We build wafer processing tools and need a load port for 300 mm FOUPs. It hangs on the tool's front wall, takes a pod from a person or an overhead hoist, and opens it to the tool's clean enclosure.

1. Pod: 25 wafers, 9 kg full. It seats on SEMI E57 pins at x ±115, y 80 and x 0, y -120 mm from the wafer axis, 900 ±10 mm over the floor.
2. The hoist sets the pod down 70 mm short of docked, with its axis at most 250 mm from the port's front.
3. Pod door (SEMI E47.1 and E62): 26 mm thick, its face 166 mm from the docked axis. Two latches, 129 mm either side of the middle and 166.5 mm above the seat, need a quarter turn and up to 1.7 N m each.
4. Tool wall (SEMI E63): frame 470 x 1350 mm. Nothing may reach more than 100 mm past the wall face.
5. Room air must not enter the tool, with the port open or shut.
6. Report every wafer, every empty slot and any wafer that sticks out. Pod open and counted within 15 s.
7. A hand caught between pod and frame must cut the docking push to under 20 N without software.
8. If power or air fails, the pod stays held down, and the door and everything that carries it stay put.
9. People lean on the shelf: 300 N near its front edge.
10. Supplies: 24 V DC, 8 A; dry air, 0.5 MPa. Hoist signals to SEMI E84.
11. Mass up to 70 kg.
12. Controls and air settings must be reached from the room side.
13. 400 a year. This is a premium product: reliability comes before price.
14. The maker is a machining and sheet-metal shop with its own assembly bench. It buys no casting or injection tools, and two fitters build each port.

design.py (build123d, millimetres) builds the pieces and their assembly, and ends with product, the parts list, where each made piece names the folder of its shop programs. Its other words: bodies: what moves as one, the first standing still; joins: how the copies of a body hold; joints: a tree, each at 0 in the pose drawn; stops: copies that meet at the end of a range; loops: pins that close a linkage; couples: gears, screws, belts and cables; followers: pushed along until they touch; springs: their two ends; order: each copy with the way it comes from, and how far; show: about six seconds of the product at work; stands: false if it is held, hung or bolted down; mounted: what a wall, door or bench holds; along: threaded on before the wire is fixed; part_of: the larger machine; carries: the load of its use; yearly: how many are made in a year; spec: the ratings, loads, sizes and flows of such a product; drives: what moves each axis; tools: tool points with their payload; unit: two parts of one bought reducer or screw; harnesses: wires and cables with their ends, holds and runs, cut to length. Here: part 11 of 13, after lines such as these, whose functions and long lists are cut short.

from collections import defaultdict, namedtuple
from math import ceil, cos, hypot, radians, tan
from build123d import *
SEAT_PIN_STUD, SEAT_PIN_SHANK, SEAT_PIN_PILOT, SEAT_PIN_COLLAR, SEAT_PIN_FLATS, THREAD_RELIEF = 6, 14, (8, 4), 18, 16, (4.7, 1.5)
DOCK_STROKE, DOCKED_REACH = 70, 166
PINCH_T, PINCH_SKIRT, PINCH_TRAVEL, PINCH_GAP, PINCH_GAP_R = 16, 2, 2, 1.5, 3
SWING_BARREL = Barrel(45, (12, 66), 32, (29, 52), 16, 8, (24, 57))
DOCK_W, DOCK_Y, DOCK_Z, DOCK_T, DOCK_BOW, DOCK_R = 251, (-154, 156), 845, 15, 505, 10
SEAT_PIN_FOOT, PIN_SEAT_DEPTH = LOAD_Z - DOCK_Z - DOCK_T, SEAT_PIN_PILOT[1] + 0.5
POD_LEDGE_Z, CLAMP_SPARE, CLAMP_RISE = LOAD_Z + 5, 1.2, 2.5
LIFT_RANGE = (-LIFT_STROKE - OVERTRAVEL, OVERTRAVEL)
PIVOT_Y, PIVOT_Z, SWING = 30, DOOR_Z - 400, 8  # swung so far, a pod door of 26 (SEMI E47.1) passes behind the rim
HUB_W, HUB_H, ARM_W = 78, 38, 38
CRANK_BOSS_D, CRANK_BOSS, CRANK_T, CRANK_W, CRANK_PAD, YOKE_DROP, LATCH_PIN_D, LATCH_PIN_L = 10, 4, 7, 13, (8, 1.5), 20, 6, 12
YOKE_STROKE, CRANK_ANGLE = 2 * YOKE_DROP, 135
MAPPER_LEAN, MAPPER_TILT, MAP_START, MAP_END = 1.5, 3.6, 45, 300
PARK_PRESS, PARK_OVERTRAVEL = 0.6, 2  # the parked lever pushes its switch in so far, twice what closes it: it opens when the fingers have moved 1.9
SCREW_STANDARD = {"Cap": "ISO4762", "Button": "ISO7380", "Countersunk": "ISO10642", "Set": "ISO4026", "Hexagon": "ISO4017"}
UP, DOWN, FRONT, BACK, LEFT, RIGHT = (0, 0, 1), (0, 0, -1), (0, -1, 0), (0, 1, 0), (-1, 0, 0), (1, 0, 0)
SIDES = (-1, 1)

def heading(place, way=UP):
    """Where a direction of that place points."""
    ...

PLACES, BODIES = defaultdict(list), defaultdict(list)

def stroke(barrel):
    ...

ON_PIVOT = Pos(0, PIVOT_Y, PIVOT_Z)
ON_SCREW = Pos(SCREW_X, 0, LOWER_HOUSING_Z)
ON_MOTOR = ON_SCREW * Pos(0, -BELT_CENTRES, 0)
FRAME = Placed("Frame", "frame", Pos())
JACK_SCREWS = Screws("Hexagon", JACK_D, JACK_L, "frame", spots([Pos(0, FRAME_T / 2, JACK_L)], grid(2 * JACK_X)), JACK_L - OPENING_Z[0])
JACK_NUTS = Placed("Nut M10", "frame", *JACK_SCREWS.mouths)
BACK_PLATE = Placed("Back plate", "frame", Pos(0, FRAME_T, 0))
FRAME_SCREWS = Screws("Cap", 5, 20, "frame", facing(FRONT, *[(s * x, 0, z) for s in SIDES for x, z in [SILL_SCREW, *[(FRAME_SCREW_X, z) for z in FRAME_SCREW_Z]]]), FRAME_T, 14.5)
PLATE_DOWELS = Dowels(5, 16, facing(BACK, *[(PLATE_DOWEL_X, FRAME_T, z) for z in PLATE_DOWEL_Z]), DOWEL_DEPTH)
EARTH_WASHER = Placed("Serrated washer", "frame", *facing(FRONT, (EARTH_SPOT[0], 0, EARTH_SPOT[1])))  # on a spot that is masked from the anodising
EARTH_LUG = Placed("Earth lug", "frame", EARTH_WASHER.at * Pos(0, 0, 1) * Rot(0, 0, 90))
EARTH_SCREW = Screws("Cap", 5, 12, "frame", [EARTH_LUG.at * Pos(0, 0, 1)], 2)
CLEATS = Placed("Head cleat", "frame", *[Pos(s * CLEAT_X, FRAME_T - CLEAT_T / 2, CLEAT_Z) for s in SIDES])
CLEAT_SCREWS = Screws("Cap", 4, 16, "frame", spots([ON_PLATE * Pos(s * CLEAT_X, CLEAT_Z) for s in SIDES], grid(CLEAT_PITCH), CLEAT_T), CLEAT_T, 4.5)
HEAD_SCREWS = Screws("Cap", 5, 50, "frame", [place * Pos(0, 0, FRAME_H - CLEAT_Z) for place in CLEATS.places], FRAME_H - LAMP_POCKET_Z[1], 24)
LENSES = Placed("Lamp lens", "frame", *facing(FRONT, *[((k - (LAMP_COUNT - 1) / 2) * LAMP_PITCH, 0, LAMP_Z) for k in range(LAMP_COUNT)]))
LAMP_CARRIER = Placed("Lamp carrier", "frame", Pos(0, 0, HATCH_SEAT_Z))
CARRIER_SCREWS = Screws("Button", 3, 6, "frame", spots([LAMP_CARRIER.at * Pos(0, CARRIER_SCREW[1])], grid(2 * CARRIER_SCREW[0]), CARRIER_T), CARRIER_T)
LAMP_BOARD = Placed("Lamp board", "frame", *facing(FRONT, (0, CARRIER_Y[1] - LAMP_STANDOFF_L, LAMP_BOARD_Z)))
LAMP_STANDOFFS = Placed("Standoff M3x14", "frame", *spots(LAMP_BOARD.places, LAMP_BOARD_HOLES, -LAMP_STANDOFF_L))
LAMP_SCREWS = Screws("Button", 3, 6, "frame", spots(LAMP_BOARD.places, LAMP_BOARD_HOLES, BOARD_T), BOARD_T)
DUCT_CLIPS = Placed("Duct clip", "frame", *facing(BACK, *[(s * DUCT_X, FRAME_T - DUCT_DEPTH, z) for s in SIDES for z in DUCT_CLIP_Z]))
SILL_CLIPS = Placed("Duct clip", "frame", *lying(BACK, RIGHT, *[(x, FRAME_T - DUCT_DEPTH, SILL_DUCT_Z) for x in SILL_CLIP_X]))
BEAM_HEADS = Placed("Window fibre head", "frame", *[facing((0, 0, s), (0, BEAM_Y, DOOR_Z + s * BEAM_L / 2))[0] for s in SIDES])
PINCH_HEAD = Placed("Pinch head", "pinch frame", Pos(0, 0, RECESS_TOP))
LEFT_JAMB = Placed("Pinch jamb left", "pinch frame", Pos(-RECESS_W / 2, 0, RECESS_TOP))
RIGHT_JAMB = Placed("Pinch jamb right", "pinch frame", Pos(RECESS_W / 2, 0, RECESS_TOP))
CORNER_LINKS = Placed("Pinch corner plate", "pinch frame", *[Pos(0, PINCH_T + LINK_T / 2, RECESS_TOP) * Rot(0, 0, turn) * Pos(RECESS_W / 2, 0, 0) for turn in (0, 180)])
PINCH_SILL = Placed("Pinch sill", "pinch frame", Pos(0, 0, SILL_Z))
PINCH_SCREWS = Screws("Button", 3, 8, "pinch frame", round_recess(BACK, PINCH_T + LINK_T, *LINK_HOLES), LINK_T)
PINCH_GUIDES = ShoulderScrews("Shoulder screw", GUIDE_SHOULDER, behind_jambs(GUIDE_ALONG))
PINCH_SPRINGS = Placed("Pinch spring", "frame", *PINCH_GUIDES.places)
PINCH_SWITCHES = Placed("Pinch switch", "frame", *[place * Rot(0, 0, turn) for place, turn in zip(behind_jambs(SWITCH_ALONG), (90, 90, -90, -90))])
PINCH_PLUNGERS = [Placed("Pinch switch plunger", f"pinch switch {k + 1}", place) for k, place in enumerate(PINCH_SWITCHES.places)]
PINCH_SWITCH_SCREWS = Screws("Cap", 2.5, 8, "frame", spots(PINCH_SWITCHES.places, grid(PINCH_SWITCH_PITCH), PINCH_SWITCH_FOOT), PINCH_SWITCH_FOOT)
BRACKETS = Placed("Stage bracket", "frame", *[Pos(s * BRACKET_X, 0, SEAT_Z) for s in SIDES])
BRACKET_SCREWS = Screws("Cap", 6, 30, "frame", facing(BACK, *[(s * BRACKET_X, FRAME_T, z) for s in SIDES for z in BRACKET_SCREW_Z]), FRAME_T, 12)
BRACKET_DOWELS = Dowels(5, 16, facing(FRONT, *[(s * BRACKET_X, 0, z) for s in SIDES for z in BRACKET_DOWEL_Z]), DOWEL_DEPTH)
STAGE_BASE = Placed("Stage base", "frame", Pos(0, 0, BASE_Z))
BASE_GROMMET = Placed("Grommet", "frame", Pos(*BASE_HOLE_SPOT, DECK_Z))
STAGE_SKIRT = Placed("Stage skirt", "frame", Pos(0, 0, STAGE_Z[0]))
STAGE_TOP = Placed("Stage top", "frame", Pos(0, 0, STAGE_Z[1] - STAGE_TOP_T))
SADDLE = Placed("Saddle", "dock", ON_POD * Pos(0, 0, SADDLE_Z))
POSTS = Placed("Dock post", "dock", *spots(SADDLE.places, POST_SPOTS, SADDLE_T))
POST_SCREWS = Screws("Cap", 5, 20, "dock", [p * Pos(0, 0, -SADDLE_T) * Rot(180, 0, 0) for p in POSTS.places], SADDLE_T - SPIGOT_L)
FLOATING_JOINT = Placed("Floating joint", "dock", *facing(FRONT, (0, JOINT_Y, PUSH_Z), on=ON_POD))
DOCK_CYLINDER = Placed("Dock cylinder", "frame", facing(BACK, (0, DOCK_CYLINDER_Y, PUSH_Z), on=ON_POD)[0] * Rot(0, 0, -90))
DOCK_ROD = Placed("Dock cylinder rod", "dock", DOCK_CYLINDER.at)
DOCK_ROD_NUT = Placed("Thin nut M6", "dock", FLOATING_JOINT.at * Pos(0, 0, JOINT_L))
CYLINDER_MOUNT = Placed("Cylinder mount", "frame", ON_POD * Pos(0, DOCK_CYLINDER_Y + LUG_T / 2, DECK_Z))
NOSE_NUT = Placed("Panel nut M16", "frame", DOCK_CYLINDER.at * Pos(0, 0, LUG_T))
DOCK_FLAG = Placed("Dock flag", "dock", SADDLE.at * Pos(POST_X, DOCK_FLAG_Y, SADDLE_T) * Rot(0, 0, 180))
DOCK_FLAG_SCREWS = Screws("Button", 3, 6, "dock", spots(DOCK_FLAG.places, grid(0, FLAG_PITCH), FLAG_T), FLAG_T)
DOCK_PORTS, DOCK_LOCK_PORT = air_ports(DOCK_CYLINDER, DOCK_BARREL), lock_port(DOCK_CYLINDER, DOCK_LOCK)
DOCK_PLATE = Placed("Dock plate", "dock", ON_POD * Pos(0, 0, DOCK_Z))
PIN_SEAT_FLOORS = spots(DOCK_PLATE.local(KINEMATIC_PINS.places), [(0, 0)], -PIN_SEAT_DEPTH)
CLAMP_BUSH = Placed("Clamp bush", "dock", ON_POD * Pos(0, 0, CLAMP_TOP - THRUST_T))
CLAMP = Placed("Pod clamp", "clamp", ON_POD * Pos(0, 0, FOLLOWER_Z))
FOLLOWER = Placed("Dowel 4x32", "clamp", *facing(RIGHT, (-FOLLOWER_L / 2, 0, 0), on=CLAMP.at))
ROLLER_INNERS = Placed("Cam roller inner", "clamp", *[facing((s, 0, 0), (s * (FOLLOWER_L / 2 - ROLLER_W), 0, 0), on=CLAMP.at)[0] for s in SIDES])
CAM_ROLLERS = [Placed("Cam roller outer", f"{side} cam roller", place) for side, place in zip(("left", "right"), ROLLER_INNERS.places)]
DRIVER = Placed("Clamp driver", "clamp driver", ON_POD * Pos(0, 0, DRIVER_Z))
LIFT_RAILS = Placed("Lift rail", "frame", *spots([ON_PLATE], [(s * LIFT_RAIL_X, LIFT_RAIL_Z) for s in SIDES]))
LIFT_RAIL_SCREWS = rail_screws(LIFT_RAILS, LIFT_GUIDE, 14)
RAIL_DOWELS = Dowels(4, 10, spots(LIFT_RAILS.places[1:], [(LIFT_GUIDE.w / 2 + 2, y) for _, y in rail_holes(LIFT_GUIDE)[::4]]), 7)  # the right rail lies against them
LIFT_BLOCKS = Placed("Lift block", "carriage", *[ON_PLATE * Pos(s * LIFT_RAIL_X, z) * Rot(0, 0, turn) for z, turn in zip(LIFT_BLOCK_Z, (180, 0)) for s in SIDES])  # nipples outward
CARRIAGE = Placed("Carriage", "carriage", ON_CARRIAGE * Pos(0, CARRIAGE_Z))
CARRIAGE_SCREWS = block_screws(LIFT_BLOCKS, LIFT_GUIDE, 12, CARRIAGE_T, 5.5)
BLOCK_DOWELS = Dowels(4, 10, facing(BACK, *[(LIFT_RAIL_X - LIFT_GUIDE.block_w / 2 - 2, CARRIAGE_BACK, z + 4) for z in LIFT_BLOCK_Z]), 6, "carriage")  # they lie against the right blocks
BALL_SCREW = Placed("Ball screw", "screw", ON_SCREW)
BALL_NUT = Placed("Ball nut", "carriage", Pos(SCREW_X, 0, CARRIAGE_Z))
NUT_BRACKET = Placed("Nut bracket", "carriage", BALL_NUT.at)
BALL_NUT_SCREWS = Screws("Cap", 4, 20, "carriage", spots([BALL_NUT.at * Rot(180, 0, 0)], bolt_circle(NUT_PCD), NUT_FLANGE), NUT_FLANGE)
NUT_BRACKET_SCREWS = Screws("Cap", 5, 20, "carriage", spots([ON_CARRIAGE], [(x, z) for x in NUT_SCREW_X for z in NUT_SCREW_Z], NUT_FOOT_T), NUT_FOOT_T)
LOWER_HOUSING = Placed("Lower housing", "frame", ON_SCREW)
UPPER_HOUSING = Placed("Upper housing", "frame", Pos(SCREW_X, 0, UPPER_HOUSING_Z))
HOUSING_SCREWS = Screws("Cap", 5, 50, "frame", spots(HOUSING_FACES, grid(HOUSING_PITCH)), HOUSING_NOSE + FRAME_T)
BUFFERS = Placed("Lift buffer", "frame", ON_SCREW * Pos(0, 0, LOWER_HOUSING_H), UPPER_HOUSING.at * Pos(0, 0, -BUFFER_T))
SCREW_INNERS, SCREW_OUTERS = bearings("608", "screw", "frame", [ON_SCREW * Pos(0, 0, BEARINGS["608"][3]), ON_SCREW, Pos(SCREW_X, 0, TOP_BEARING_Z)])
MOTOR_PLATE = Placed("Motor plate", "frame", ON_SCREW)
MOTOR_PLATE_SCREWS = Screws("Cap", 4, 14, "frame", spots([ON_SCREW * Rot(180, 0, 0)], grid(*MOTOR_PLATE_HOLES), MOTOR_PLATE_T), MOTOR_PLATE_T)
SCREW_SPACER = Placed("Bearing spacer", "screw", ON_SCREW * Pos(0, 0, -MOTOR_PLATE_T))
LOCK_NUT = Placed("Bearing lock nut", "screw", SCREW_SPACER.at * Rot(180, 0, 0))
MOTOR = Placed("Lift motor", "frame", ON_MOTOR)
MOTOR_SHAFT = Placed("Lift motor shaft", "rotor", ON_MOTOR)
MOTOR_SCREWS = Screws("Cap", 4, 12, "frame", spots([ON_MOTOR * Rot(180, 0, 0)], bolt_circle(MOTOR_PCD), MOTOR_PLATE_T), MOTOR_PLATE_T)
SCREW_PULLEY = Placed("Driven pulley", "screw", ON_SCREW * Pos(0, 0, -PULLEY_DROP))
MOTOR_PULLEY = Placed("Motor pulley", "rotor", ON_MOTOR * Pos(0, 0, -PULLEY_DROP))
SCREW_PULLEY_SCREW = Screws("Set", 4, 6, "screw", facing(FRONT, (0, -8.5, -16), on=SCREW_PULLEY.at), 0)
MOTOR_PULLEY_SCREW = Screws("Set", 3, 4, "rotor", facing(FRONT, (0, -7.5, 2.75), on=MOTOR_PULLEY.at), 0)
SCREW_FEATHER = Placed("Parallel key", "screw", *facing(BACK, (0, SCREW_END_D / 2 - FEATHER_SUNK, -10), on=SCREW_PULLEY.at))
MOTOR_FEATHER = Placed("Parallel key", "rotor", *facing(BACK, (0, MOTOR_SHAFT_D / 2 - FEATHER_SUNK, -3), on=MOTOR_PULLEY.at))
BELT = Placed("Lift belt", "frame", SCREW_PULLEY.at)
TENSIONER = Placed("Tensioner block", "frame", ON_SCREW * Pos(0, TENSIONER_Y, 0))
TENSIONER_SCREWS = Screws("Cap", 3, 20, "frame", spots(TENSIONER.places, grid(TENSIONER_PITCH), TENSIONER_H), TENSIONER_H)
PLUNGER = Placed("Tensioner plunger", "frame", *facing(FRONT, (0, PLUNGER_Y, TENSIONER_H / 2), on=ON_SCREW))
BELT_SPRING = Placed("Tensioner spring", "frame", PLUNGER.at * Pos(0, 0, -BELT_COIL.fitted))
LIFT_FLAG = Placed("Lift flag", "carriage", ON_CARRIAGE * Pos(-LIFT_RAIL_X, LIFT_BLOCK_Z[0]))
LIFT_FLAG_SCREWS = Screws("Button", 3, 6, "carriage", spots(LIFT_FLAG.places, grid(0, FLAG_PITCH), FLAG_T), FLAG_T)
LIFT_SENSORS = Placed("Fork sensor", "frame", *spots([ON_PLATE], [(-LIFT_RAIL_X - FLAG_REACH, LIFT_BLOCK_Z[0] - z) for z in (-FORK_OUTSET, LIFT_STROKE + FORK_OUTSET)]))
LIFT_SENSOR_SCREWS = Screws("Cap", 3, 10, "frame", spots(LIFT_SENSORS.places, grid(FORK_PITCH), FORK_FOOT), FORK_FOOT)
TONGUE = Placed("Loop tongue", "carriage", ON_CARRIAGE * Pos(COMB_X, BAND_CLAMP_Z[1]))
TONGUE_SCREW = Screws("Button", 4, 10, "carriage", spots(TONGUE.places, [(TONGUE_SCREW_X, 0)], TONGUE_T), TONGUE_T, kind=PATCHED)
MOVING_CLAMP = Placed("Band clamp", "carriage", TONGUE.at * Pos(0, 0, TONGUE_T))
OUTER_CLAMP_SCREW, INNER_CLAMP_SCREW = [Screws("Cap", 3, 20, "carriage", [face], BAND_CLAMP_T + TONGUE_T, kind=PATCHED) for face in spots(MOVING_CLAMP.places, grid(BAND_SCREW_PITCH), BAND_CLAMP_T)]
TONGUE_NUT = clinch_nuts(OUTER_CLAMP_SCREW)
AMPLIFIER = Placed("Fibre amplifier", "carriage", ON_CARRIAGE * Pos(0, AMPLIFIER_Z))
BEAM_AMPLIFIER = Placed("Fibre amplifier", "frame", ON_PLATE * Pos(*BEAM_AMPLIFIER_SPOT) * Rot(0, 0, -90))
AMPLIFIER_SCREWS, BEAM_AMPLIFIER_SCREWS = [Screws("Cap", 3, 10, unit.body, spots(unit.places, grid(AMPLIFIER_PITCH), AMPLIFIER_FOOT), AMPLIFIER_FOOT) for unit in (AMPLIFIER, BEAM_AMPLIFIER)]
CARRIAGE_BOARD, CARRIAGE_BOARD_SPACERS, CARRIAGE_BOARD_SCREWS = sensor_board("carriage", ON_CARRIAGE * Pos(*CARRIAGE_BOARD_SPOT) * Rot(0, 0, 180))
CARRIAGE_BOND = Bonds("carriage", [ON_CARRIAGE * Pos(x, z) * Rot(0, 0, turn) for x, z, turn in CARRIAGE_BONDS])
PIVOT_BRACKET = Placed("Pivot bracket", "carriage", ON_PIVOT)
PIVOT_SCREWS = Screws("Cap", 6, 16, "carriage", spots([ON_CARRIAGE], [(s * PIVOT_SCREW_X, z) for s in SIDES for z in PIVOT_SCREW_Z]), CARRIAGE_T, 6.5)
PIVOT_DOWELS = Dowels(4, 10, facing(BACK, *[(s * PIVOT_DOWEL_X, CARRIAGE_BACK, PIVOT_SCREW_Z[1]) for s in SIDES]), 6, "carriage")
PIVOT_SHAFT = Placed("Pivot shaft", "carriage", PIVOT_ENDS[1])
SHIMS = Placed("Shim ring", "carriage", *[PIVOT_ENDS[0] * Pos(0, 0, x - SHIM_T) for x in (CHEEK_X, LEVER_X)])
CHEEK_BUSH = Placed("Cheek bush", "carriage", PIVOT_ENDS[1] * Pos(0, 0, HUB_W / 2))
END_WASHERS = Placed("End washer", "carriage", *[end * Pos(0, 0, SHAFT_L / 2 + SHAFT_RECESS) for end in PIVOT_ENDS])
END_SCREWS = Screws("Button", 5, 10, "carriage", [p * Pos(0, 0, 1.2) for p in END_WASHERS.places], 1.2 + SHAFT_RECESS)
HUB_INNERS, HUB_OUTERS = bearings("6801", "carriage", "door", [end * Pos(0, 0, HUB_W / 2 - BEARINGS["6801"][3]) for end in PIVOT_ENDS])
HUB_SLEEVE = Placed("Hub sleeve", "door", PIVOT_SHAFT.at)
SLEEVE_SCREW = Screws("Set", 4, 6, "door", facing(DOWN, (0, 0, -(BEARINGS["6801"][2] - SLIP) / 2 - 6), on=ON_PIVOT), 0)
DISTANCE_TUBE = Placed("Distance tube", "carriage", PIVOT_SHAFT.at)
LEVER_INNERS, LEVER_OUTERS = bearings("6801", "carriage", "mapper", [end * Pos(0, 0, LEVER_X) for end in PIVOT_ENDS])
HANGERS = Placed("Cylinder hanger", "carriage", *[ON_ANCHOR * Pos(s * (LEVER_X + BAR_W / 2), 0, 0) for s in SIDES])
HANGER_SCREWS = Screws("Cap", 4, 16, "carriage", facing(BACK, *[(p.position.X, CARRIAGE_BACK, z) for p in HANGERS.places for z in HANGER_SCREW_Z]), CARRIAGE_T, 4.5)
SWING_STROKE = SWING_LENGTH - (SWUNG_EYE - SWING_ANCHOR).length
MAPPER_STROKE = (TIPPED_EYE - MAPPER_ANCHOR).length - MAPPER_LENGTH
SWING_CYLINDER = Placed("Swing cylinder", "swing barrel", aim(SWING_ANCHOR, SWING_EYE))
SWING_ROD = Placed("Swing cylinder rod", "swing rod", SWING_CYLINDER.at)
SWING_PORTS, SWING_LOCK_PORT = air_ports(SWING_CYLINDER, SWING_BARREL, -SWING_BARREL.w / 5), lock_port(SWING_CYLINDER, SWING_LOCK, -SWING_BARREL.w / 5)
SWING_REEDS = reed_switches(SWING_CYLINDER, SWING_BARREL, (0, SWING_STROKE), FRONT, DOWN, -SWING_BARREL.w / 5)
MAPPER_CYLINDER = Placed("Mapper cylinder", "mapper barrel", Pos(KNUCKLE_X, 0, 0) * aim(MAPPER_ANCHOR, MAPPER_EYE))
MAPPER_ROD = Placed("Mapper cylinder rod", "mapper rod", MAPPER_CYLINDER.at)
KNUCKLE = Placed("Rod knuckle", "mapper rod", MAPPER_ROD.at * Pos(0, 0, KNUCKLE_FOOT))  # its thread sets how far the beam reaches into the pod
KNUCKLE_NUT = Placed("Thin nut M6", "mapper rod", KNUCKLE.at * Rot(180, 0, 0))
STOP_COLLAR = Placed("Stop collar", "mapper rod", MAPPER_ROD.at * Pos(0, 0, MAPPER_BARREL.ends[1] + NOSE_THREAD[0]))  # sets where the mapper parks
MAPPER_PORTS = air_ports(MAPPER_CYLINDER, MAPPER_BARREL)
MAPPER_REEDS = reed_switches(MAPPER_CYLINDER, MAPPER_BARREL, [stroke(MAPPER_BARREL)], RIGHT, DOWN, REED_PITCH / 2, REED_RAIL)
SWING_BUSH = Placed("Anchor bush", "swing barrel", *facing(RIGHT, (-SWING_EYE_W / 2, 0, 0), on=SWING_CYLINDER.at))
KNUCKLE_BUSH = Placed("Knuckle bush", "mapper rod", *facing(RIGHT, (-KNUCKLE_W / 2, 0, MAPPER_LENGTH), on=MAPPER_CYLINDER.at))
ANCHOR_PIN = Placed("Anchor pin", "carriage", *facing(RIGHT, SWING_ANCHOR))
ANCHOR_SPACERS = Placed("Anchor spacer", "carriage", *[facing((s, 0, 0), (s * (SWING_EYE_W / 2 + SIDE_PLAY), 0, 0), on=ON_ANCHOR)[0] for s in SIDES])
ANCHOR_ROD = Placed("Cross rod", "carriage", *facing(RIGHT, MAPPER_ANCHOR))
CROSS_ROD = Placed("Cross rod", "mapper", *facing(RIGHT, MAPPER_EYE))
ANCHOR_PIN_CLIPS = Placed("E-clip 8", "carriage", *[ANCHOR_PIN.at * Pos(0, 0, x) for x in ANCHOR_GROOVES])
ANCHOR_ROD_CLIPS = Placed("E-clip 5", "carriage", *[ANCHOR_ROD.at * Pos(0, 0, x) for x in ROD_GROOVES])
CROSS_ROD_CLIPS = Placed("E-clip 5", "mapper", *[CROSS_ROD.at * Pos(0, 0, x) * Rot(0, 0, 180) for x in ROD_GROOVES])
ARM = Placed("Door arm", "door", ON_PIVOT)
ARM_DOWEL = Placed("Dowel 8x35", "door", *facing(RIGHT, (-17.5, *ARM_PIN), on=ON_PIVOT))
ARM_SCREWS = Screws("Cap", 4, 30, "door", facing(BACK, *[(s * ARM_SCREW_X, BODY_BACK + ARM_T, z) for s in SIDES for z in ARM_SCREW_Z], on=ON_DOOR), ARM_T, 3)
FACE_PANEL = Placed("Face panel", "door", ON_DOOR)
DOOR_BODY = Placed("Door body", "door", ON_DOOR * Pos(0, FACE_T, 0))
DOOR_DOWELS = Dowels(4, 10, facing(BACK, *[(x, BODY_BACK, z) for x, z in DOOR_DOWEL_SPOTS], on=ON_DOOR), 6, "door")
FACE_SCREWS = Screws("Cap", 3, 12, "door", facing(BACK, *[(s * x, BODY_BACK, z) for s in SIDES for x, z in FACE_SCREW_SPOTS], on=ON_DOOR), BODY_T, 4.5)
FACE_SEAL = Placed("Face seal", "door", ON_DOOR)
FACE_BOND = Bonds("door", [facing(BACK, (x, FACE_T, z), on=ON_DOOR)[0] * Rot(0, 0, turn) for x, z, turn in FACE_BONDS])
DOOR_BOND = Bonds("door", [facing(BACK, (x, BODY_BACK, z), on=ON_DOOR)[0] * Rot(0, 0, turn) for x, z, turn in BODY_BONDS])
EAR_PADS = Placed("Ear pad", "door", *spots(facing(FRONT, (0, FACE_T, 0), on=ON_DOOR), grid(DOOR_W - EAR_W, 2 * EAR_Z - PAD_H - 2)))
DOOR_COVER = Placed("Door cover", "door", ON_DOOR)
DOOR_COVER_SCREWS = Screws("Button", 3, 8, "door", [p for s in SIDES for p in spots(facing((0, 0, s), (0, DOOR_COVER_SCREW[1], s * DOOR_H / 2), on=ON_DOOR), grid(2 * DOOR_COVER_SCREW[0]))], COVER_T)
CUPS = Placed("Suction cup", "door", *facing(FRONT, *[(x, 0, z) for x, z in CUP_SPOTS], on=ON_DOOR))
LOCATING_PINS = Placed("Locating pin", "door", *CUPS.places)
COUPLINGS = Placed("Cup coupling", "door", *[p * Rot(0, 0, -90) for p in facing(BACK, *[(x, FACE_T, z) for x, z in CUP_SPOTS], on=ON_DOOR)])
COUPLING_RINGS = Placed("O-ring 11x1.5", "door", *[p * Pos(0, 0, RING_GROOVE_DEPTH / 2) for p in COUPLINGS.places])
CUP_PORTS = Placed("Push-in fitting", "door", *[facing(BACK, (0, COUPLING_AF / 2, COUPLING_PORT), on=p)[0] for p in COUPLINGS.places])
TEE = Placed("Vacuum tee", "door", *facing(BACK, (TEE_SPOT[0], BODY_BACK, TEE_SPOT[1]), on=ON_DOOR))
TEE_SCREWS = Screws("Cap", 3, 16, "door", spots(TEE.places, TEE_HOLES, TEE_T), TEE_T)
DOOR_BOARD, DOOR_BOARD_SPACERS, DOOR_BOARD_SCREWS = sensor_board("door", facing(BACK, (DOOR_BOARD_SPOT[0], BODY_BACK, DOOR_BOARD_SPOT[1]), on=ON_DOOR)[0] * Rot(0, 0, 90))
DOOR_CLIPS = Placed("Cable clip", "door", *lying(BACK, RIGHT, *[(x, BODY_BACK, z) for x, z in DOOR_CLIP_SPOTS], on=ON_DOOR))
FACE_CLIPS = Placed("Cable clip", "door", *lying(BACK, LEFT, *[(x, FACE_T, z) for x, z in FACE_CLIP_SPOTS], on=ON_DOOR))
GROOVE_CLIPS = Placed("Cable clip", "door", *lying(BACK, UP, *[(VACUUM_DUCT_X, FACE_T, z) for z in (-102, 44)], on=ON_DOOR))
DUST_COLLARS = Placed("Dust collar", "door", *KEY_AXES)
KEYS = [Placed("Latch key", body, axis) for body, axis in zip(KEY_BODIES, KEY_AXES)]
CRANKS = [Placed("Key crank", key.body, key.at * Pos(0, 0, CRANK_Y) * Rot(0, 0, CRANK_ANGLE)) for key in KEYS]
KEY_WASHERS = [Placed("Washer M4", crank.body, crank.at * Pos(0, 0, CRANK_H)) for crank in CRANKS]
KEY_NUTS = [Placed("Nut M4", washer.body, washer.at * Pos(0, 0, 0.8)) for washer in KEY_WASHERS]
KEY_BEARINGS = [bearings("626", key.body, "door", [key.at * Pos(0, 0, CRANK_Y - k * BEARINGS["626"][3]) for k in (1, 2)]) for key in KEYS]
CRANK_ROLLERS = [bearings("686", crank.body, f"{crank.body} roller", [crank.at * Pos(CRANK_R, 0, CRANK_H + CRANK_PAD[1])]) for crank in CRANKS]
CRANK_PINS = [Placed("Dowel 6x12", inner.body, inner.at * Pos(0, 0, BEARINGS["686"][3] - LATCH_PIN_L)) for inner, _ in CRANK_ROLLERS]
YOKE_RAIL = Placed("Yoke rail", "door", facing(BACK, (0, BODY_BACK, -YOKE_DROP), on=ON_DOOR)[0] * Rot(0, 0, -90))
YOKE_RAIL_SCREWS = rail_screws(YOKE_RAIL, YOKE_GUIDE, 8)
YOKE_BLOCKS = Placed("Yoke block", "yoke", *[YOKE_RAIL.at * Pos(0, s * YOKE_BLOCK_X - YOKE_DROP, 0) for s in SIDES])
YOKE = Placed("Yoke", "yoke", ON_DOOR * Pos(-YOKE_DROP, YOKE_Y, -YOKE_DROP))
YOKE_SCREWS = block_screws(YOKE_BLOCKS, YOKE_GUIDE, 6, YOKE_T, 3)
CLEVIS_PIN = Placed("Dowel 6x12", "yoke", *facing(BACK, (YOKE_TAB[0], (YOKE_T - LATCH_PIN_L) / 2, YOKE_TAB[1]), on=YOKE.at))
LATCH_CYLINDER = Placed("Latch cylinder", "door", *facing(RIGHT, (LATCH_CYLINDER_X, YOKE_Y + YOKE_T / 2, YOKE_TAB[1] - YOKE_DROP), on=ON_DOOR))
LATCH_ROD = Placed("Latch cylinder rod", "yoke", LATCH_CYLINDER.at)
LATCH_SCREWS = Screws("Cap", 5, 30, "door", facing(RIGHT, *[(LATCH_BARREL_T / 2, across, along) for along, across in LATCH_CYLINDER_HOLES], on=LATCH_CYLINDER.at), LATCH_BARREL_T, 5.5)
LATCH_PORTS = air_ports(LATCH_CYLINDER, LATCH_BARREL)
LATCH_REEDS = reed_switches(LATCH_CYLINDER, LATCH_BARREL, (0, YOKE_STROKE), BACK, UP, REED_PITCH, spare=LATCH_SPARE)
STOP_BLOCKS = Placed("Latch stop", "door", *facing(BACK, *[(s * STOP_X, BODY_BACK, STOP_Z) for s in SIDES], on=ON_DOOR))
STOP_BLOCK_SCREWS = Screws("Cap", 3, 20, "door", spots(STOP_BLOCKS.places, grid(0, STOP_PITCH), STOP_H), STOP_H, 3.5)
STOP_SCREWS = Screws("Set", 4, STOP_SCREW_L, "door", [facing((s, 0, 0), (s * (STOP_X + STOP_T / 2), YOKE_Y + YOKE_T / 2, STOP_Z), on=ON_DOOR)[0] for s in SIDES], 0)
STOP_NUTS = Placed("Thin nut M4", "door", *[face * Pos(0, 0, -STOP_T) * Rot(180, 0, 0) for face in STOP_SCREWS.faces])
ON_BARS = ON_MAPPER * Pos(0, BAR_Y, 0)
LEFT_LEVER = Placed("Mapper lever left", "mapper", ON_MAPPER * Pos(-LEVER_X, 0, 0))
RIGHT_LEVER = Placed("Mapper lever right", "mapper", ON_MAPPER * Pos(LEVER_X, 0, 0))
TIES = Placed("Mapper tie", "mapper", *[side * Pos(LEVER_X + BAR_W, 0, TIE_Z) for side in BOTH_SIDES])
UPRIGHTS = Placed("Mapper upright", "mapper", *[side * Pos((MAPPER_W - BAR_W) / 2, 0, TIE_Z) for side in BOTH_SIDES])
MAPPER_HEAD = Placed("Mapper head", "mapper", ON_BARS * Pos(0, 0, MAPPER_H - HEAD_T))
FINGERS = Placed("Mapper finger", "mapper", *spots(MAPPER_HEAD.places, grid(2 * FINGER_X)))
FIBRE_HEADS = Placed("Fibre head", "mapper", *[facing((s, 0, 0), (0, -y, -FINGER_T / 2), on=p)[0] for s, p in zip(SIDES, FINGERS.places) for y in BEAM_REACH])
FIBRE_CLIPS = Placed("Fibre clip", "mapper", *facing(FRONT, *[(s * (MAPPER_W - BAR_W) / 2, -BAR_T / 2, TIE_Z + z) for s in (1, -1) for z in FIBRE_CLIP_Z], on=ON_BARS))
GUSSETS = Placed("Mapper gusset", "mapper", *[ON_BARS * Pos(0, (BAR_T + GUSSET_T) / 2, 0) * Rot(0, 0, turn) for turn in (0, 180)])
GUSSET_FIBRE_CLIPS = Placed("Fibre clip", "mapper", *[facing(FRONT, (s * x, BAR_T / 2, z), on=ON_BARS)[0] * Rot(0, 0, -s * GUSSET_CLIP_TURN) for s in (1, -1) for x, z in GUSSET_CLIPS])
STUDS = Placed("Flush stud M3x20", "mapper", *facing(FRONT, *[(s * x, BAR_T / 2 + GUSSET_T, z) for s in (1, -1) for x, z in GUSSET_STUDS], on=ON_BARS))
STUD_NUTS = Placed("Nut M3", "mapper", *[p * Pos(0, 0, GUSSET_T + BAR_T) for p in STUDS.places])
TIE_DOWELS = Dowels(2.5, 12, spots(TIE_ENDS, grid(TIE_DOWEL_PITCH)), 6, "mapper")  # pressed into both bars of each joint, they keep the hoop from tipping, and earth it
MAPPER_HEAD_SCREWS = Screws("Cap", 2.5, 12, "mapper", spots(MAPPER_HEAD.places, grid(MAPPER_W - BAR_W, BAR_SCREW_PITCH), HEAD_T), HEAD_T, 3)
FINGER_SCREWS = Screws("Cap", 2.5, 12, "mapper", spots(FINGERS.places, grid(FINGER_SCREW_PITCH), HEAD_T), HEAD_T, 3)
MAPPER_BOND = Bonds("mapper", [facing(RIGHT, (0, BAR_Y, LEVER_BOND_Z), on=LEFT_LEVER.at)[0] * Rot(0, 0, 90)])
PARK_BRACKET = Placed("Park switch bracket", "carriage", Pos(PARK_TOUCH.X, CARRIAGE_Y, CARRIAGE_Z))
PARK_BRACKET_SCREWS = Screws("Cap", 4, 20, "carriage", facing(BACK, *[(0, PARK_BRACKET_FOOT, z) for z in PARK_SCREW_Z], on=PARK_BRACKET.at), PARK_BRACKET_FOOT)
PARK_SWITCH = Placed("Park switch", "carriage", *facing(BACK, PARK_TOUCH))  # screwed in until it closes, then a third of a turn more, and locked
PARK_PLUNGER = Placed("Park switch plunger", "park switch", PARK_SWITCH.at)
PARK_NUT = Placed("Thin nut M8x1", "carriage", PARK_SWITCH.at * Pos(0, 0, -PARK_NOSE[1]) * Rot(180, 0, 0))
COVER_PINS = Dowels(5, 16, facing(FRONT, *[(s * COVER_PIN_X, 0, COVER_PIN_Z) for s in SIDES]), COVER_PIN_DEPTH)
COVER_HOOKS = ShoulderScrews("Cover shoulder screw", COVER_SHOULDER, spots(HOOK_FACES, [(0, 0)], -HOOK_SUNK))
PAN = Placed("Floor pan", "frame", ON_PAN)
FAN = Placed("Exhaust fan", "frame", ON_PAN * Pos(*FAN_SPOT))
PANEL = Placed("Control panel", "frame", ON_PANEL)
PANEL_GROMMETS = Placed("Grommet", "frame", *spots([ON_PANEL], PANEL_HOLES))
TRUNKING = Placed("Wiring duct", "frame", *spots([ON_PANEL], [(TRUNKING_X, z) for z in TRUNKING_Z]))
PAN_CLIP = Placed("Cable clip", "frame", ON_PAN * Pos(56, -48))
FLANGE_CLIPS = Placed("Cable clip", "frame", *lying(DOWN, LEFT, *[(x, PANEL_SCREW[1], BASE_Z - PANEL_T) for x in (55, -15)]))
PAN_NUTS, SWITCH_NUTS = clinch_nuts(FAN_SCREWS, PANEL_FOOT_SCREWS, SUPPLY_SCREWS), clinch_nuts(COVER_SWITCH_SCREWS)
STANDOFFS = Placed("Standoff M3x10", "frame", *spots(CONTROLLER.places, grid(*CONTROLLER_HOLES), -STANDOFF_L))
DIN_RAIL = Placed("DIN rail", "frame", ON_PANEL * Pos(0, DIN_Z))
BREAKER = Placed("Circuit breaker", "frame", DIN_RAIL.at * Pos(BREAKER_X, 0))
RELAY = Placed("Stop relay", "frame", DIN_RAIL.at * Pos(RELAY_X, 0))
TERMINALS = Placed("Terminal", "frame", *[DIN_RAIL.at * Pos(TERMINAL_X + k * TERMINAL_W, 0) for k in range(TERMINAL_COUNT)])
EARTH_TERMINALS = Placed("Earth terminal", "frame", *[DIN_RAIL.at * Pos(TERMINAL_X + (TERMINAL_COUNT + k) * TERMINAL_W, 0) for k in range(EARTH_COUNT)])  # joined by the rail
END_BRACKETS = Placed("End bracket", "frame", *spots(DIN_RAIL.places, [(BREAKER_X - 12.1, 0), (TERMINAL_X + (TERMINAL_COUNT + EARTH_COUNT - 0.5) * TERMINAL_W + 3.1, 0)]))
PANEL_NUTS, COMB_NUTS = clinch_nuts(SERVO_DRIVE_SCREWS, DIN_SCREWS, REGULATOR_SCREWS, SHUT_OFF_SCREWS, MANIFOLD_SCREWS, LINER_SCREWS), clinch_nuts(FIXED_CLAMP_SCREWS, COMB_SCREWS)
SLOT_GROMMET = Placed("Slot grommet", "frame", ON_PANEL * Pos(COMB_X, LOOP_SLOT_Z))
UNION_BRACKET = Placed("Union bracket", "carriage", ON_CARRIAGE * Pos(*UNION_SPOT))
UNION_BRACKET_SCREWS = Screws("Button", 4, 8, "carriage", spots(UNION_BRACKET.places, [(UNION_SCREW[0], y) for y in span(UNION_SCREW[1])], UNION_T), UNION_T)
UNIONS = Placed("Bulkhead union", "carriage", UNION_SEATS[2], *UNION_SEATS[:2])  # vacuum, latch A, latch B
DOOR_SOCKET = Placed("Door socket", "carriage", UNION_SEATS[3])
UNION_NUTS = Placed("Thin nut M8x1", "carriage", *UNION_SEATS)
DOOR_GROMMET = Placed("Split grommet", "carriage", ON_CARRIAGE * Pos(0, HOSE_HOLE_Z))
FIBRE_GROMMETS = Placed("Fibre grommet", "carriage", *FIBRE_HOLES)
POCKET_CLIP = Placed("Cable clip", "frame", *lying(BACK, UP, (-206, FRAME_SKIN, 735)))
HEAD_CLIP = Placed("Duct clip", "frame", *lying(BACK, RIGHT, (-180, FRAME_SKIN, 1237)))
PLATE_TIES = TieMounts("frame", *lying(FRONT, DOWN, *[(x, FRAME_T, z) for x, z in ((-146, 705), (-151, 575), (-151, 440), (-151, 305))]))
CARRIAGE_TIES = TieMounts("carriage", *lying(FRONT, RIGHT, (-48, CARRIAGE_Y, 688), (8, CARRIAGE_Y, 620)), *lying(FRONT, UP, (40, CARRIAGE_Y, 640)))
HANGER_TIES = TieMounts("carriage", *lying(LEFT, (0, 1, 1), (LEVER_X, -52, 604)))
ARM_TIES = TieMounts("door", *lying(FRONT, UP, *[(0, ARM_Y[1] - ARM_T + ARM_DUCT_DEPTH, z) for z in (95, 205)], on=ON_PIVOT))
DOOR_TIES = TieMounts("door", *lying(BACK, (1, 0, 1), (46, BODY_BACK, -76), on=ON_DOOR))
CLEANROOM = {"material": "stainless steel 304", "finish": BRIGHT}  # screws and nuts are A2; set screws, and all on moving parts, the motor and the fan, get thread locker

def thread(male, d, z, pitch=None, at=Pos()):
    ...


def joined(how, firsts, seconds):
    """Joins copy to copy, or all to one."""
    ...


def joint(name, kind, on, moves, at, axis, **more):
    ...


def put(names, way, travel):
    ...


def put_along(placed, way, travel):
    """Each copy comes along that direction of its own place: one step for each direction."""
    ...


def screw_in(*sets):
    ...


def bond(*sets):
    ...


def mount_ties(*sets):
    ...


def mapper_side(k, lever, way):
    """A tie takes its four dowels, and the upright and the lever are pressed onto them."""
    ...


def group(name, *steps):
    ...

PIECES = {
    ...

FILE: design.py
    **{name: {"bought": f"{SCREW_STANDARD[name.split()[0]]} {name.split()[-1]}", **CLEANROOM} for name in PLACES if " screw M" in name},
}
PIECES["Dock plate"]["threads"] = [thread(False, SEAT_PIN_STUD, (0, PIN_SEAT_DEPTH - DOCK_T), at=place) for place in PIN_SEAT_FLOORS]

JOINS = [
    *joined("weld", STAGE_TOP, STAGE_SKIRT),  # TIG stitches from inside, painted afterwards
    *joined("glue", LENSES, FRAME),  # clear epoxy
    *joined("press", COVER_PINS + PLATE_DOWELS + BRACKET_DOWELS, FRAME),
    *joined("press", LAMP_STANDOFFS, LAMP_CARRIER),
    *joined("press", RAIL_DOWELS, BACK_PLATE),
    *joined("press", BLOCK_DOWELS + PIVOT_DOWELS, CARRIAGE),
    *joined("press", DOOR_DOWELS, DOOR_BODY),
    *joined("press", SWING_BUSH + KNUCKLE_BUSH + CLAMP_BUSH, SWING_CYLINDER + KNUCKLE + DOCK_PLATE),
    *joined("clamp", STOP_COLLAR, MAPPER_ROD),
    *joined("snap", BASE_GROMMET, STAGE_BASE),
    *joined("snap", PANEL_GROMMETS + SLOT_GROMMET, PANEL),
    *joined("glue", TRUNKING + FLANGE_CLIPS, PANEL),
    *joined("glue", PAN_CLIP, PAN),
    *joined("press", DOOR_GROMMET + FIBRE_GROMMETS, CARRIAGE),
    *joined("glue", DUCT_CLIPS + SILL_CLIPS + POCKET_CLIP + HEAD_CLIP, FRAME),
    *joined("glue", BEAM_HEADS, BACK_PLATE),
    *joined("glue", FIBRE_CLIPS, UPRIGHTS),
    *joined("glue", GUSSET_FIBRE_CLIPS, GUSSETS),
    *joined("glue", DOOR_CLIPS, DOOR_BODY),
    *joined("glue", FACE_CLIPS + GROOVE_CLIPS, FACE_PANEL),
    *joined("clamp", SWING_REEDS + LATCH_REEDS, SWING_CYLINDER + LATCH_CYLINDER),
    *joined("clamp", MAPPER_REEDS, MAPPER_CYLINDER),
    *joined("press", FOLLOWER, CLAMP),
    *joined("press", ROLLER_INNERS, FOLLOWER),
    *joined("press", SCREW_INNERS, BALL_SCREW),
    *joined("press", SCREW_OUTERS[:2], LOWER_HOUSING),
    *joined("press", HUB_OUTERS + ARM_DOWEL, ARM),
    *joined("press", LEVER_OUTERS, LEFT_LEVER + RIGHT_LEVER),
    *joined("press", FACE_SEAL + DUST_COLLARS, FACE_PANEL),
    *joined("glue", EAR_PADS, DOOR_BODY),
    *joined("glue", BUFFERS, LOWER_HOUSING + UPPER_HOUSING),
    *joined("press", CLEVIS_PIN, YOKE),
    *[join for pin, crank, (inner, _) in zip(CRANK_PINS, CRANKS, CRANK_ROLLERS) for join in joined("press", pin + inner, crank + pin)],
    *[join for _, outers in KEY_BEARINGS for join in joined("press", outers, DOOR_BODY)],
    *joined("press", TIE_DOWELS, TIES),
    *joined("press", TIE_DOWELS, [*RIGHT_LEVER, UPRIGHTS[0], *LEFT_LEVER, UPRIGHTS[1]]),
    *joined("press", STUDS, GUSSETS),
    *joined("press", PAN_NUTS + SWITCH_NUTS, PAN),
    *joined("press", PANEL_NUTS + COMB_NUTS + STANDOFFS, PANEL),
    *joined("press", TONGUE_NUT, TONGUE),
    *joined("clamp", BREAKER + RELAY + TERMINALS + EARTH_TERMINALS + END_BRACKETS, DIN_RAIL),
]

JOINTS = [
    joint("dock", "slide", "frame", "dock", SADDLE.at, BACK, range=[0, DOCK_STROKE], holds_by=DOCK_CYLINDER + DOCK_ROD),
    joint("clamp turn", "hinge", "dock", "clamp driver", DRIVER.at, UP, range=[0, 90]),
    joint("clamp pull", "slide", "clamp driver", "clamp", CLAMP.at, UP, range=[0, CLAMP_RISE]),
    *[joint(roller.body, "hinge", "clamp", roller.body, roller.at, RIGHT) for roller in CAM_ROLLERS],
    joint("lift", "slide", "frame", "carriage", CARRIAGE.at, UP, range=LIFT_RANGE, after={"door swing": SWING}),
    joint("lift screw", "hinge", "frame", "screw", ON_SCREW, UP),
    joint("lift motor", "hinge", "frame", "rotor", ON_MOTOR, UP),
    joint("door swing", "hinge", "carriage", "door", ON_PIVOT, LEFT, range=[0, SWING], holds_by=SWING_CYLINDER + SWING_ROD),
    joint("swing anchor", "hinge", "carriage", "swing barrel", SWING_CYLINDER.at, RIGHT),
    joint("swing stroke", "slide", "swing barrel", "swing rod", SWING_CYLINDER.at, heading(SWING_CYLINDER.at), range=[-SWING_STROKE, stroke(SWING_BARREL) - SWING_STROKE]),
    joint("mapper tilt", "hinge", "carriage", "mapper", ON_PIVOT, RIGHT, range=[0, MAPPER_TILT], after={"door swing": SWING, "lift": -MAP_START}),
    joint("mapper anchor", "hinge", "carriage", "mapper barrel", MAPPER_CYLINDER.at, RIGHT),
    joint("mapper stroke", "slide", "mapper barrel", "mapper rod", MAPPER_CYLINDER.at, heading(MAPPER_CYLINDER.at), range=[0, MAPPER_STROKE]),
    joint("park switch", "slide", "carriage", "park switch", PARK_PLUNGER.at, FRONT, range=[-PARK_PRESS, PARK_OVERTRAVEL]),
    joint("latch", "slide", "door", "yoke", YOKE.at, RIGHT, range=[0, YOKE_STROKE]),
    *[joint(key.body, "hinge", "door", key.body, key.at, FRONT, range=[0, 90]) for key in KEYS],
    *[joint(outer.body, "hinge", inner.body, outer.body, outer.at, FRONT) for inner, outer in CRANK_ROLLERS],
    joint("fan", "hinge", "frame", "fan", FAN.at, UP),
    joint("pinch frame", "slide", "frame", "pinch frame", PINCH_GUIDES.at, BACK, range=[0, PINCH_TRAVEL]),
    *[joint(plunger.body, "slide", "frame", plunger.body, plunger.at, BACK, range=[0, PINCH_TRAVEL + 0.5]) for plunger in PINCH_PLUNGERS],
]

ORDER = [
    put(FRAME, UP, 10),
    put(JACK_NUTS, UP, 10),
    *screw_in(JACK_SCREWS),
    put(LENSES, BACK, 40),
    put(COVER_PINS + BRACKET_DOWELS + EARTH_WASHER, FRONT, 20),
    put(PLATE_DOWELS + DUCT_CLIPS + SILL_CLIPS + POCKET_CLIP + HEAD_CLIP, BACK, 20),
    put(BRACKETS + EARTH_LUG, FRONT, 20),
    *screw_in(BRACKET_SCREWS, EARTH_SCREW, COVER_HOOKS),
    group(
        "back plate",
        put(BACK_PLATE, BACK, 10),
        put(CLEATS + RAIL_DOWELS + BEAM_HEADS + BEAM_AMPLIFIER, FRONT, 20),
        put(LIFT_RAILS, FRONT, 20),
        *screw_in(CLEAT_SCREWS, LIFT_RAIL_SCREWS, BEAM_AMPLIFIER_SCREWS),
        *mount_ties(PLATE_TIES),
        put(LIFT_BLOCKS, UP, 160),
    ),
    put(["@back plate"], BACK, 60),
    *screw_in(FRAME_SCREWS, HEAD_SCREWS),
    *[put([switch, *plunger], FRONT, 40) for switch, plunger in zip(PINCH_SWITCHES, PINCH_PLUNGERS)],
    *screw_in(PINCH_SWITCH_SCREWS),
    group(
        "pinch frame",
        put(PINCH_HEAD, UP, 10),
        put(LEFT_JAMB + RIGHT_JAMB, DOWN, 20),
        put(PINCH_GUIDES, BACK, 20),
        put(CORNER_LINKS + PINCH_SILL, BACK, 40),
        *screw_in(PINCH_SCREWS),
        put(PINCH_SPRINGS, BACK, 20),
    ),
    put(["@pinch frame"], FRONT, 40),
    group("lamps", put(LAMP_CARRIER, UP, 10), put(LAMP_STANDOFFS, BACK, 20), put(LAMP_BOARD, FRONT, 20), *screw_in(LAMP_SCREWS)),
    put(["@lamps"], UP, 125),
    *screw_in(CARRIER_SCREWS),
    put(LIFT_SENSORS, FRONT, 40),
    *screw_in(LIFT_SENSOR_SCREWS),
    group("swing cylinder", put(SWING_CYLINDER + SWING_ROD, UP, 10), put(SWING_BUSH, RIGHT, 25), *put_along(SWING_PORTS, UP, 10), *put_along(SWING_LOCK_PORT, UP, 10), *put_along(SWING_REEDS, UP, 50)),
    group(
        "mapper cylinder",
        put(MAPPER_CYLINDER + MAPPER_ROD, UP, 10),
        *[put(fitting, heading(MAPPER_ROD.at), 50) for fitting in (STOP_COLLAR, KNUCKLE_NUT, KNUCKLE)],
        put(KNUCKLE_BUSH, RIGHT, 15),
        *put_along(MAPPER_PORTS, UP, 10),
        *put_along(MAPPER_REEDS, UP, 60),
    ),
    group(
        "carriage",
        put(CARRIAGE, UP, 10),
        put(HANGERS, FRONT, 20),
        put(BLOCK_DOWELS + PIVOT_DOWELS, BACK, 20),
        put(AMPLIFIER + CARRIAGE_BOARD_SPACERS, FRONT, 20),
        put(CARRIAGE_BOARD, FRONT, 40),
        put(PARK_BRACKET, BACK, 20),
        *screw_in(HANGER_SCREWS, AMPLIFIER_SCREWS, CARRIAGE_BOARD_SCREWS, PARK_BRACKET_SCREWS),
        put(PARK_SWITCH + PARK_PLUNGER, FRONT, 35),
        put(PARK_NUT, FRONT, 15),
        *bond(CARRIAGE_BOND),
        *mount_ties(CARRIAGE_TIES, HANGER_TIES),
    ),
    put(["@carriage"], FRONT, 120),
    *screw_in(CARRIAGE_SCREWS),
    put(LIFT_FLAG, FRONT, 40),
    group("tongue", put(TONGUE, UP, 10), put(TONGUE_NUT, BACK, 10)),
    put(["@tongue"], FRONT, 40),
    put(MOVING_CLAMP, FRONT, 40),
    group("unions", put(UNION_BRACKET, UP, 10), put(UNIONS + DOOR_SOCKET, RIGHT, 25), put(UNION_NUTS, LEFT, 25)),
    put(["@unions"], FRONT, 40),
    *screw_in(LIFT_FLAG_SCREWS, TONGUE_SCREW, INNER_CLAMP_SCREW, UNION_BRACKET_SCREWS),
    group(
        "lift screw",
        put(BALL_SCREW + BALL_NUT, UP, 10),
        put(NUT_BRACKET, UP, 70),
        *screw_in(BALL_NUT_SCREWS),
        group("lower housing", put(LOWER_HOUSING, UP, 10), put(BUFFERS[:1], UP, 10), *[put([inner, outer], DOWN, 20) for inner, outer in zip(SCREW_INNERS[:2], SCREW_OUTERS)], put(MOTOR_PLATE, DOWN, 10), *screw_in(MOTOR_PLATE_SCREWS)),
        put(["@lower housing"], DOWN, 80),
        put(SCREW_SPACER, DOWN, 40),
        put(LOCK_NUT, DOWN, 40),
        put(SCREW_FEATHER, BACK, 10),
        put(SCREW_PULLEY, DOWN, 40),
        *screw_in(SCREW_PULLEY_SCREW),
        group("upper housing", put(UPPER_HOUSING, UP, 10), put(BUFFERS[1:], DOWN, 10)),
        put(["@upper housing"], UP, 40),
        put([SCREW_INNERS[2], SCREW_OUTERS[2]], UP, 20),
    ),
    put(["@lift screw"], FRONT, 80),
    *screw_in(HOUSING_SCREWS, NUT_BRACKET_SCREWS),
    put(TENSIONER, FRONT, 80),
    *screw_in(TENSIONER_SCREWS),
    put(BELT_SPRING, FRONT, 80),
    put(PLUNGER, FRONT, 80),
    group("motor", put(MOTOR + MOTOR_SHAFT, UP, 10), put(MOTOR_FEATHER, BACK, 10), put(MOTOR_PULLEY, DOWN, 30), *screw_in(MOTOR_PULLEY_SCREW)),
    put(["@motor"], UP, 40),
    {"put": BELT, "in_place": "wound"},  # it is endless, and is walked over the flanges while the motor is loose
    *screw_in(MOTOR_SCREWS),

    group(
        "face panel",
        put(FACE_PANEL, UP, 10),
        put(FACE_SEAL + CUPS, FRONT, 10),
        put(DUST_COLLARS + FACE_CLIPS + GROOVE_CLIPS, BACK, 15),
        put(LOCATING_PINS, FRONT, 25),
        put(COUPLING_RINGS, BACK, 15),
        put(COUPLINGS, BACK, 15),
        *put_along(CUP_PORTS, UP, 10),
    ),
    group(
        "yoke",
        put(YOKE, UP, 10),
        put(LATCH_CYLINDER + LATCH_ROD, DOWN, 30),
        put(CLEVIS_PIN, BACK, 20),
        *put_along(LATCH_PORTS, UP, 10),
        *put_along(LATCH_REEDS, DOWN, 80),
    ),
    group(
        "door",
        put(DOOR_BODY, UP, 10),
        put(EAR_PADS, FRONT, 10),
        put(DOOR_DOWELS + DOOR_CLIPS, BACK, 10),
        *[put(rings, FRONT, 15) for pair in KEY_BEARINGS for rings in zip(*pair)],
        put(["@face panel"], FRONT, 40),
        *screw_in(FACE_SCREWS),
        *bond(FACE_BOND, DOOR_BOND),
        *[group(crank[0], put(crank, UP, 10), put(pin, BACK, 15), put(inner + outer, BACK, 10)) for crank, pin, (inner, outer) in zip(CRANKS, CRANK_PINS, CRANK_ROLLERS)],
        *[step for key, crank in zip(KEYS, CRANKS) for step in (put(key, FRONT, 45), put(["@" + crank[0]], BACK, 20))],
        *[put(piece, BACK, 10) for piece in KEY_WASHERS + KEY_NUTS],
        group("yoke guide", put(YOKE_RAIL, UP, 10), put(YOKE_BLOCKS, LEFT, 130)),
        put(["@yoke guide"], BACK, 20),
        *[{**step, "aside": {name: [YOKE_DROP, 0, 0] for name in YOKE_BLOCKS}} for step in screw_in(YOKE_RAIL_SCREWS)],
        put(["@yoke"], BACK, 40),
        *[group(stop, put([stop], UP, 10), put([screw], (s, 0, 0), 15), put([nut], (-s, 0, 0), 10)) for s, stop, screw, nut in zip(SIDES, STOP_BLOCKS, STOP_SCREWS, STOP_NUTS)],
        *[put(["@" + stop], BACK, 40) for stop in STOP_BLOCKS],
        group("arm", put(ARM, UP, 10), *mount_ties(ARM_TIES)),
        put(["@arm"], BACK, 40),
        put(TEE + DOOR_BOARD_SPACERS, BACK, 40),
        put(DOOR_BOARD, BACK, 40),
        *mount_ties(DOOR_TIES),
        *[put(tube, RIGHT, HUB_W) for tube in (HUB_SLEEVE, DISTANCE_TUBE)],
        *screw_in(YOKE_SCREWS, LATCH_SCREWS, STOP_BLOCK_SCREWS, TEE_SCREWS, DOOR_BOARD_SCREWS, ARM_SCREWS, SLEEVE_SCREW),
        *[put([inner, outer], way, 15) for inner, outer, way in zip(HUB_INNERS, HUB_OUTERS, (LEFT, RIGHT))],
        put(DOOR_COVER, BACK, 60),
        *screw_in(DOOR_COVER_SCREWS),
    ),
    group(
        "mapper",
        put(MAPPER_HEAD, UP, 10),
        *put_along(FINGERS, DOWN, 10),
        mapper_side(0, RIGHT_LEVER, RIGHT),
        mapper_side(1, LEFT_LEVER, LEFT),
        *[put(["@" + tie], heading(ON_BARS, DOWN), 10) for tie in TIES],
        *screw_in(FINGER_SCREWS, MAPPER_HEAD_SCREWS),
        *put_along(FIBRE_HEADS, UP, 20),
        *put_along(FIBRE_CLIPS, UP, 10),
        *[put([inner, outer], way, 15) for inner, outer, way in zip(LEVER_INNERS, LEVER_OUTERS, (RIGHT, LEFT))],
        *[group(name, put([name], UP, 10), put(STUDS[4 * k : 4 * k + 4], heading(ON_BARS, BACK), 25)) for k, name in enumerate(GUSSETS)],
        *[put(["@" + name], heading(ON_BARS, BACK), 30) for name in GUSSETS],
        *put_along(STUD_NUTS, UP, 10),
        *put_along(GUSSET_FIBRE_CLIPS, UP, 10),
        *bond(MAPPER_BOND),
    ),
    group(
        "pivot",
        put(PIVOT_BRACKET, UP, 10),
        put(["@door"], BACK, 100),
        put(CHEEK_BUSH, RIGHT, 15),
        put(["@swing cylinder"], FRONT, 40),
        put(ARM_DOWEL, LEFT, 45),
        put(["@mapper"], BACK, 100),
        put(SHIMS, DOWN, 40),
        put(PIVOT_SHAFT, RIGHT, 130),
        *put_along(END_WASHERS, UP, 10),
        *screw_in(END_SCREWS),
    ),
    {"put": ["@pivot"], "path": [[0, 12, 0], [0, 0, -14], [0, 200, 0]]},
    *screw_in(PIVOT_SCREWS),
    put(DOOR_GROMMET + FIBRE_GROMMETS, FRONT, 20),
    put(ANCHOR_SPACERS, FRONT, 30),
    put(ANCHOR_PIN, RIGHT, 130),
    *put_along(ANCHOR_PIN_CLIPS, LEFT, 25),
    put(["@mapper cylinder"], DOWN, 60),
    put(ANCHOR_ROD + CROSS_ROD, RIGHT, 130),
    *put_along(ANCHOR_ROD_CLIPS, LEFT, 25),
    *put_along(CROSS_ROD_CLIPS, LEFT, 25),
    group("dock cylinder", put(CYLINDER_MOUNT, UP, 10), put(DOCK_CYLINDER + DOCK_ROD, FRONT, 50), put(NOSE_NUT, BACK, 30), put(DOCK_ROD_NUT, BACK, 15), *put_along(DOCK_PORTS, UP, 10), *put_along(DOCK_LOCK_PORT, UP, 10)),
    group("saddle", put(SADDLE, UP, 10), put(POSTS + DOCK_FLAG, UP, 25), *screw_in(POST_SCREWS, DOCK_FLAG_SCREWS), put(FLOATING_JOINT, FRONT, 30)),
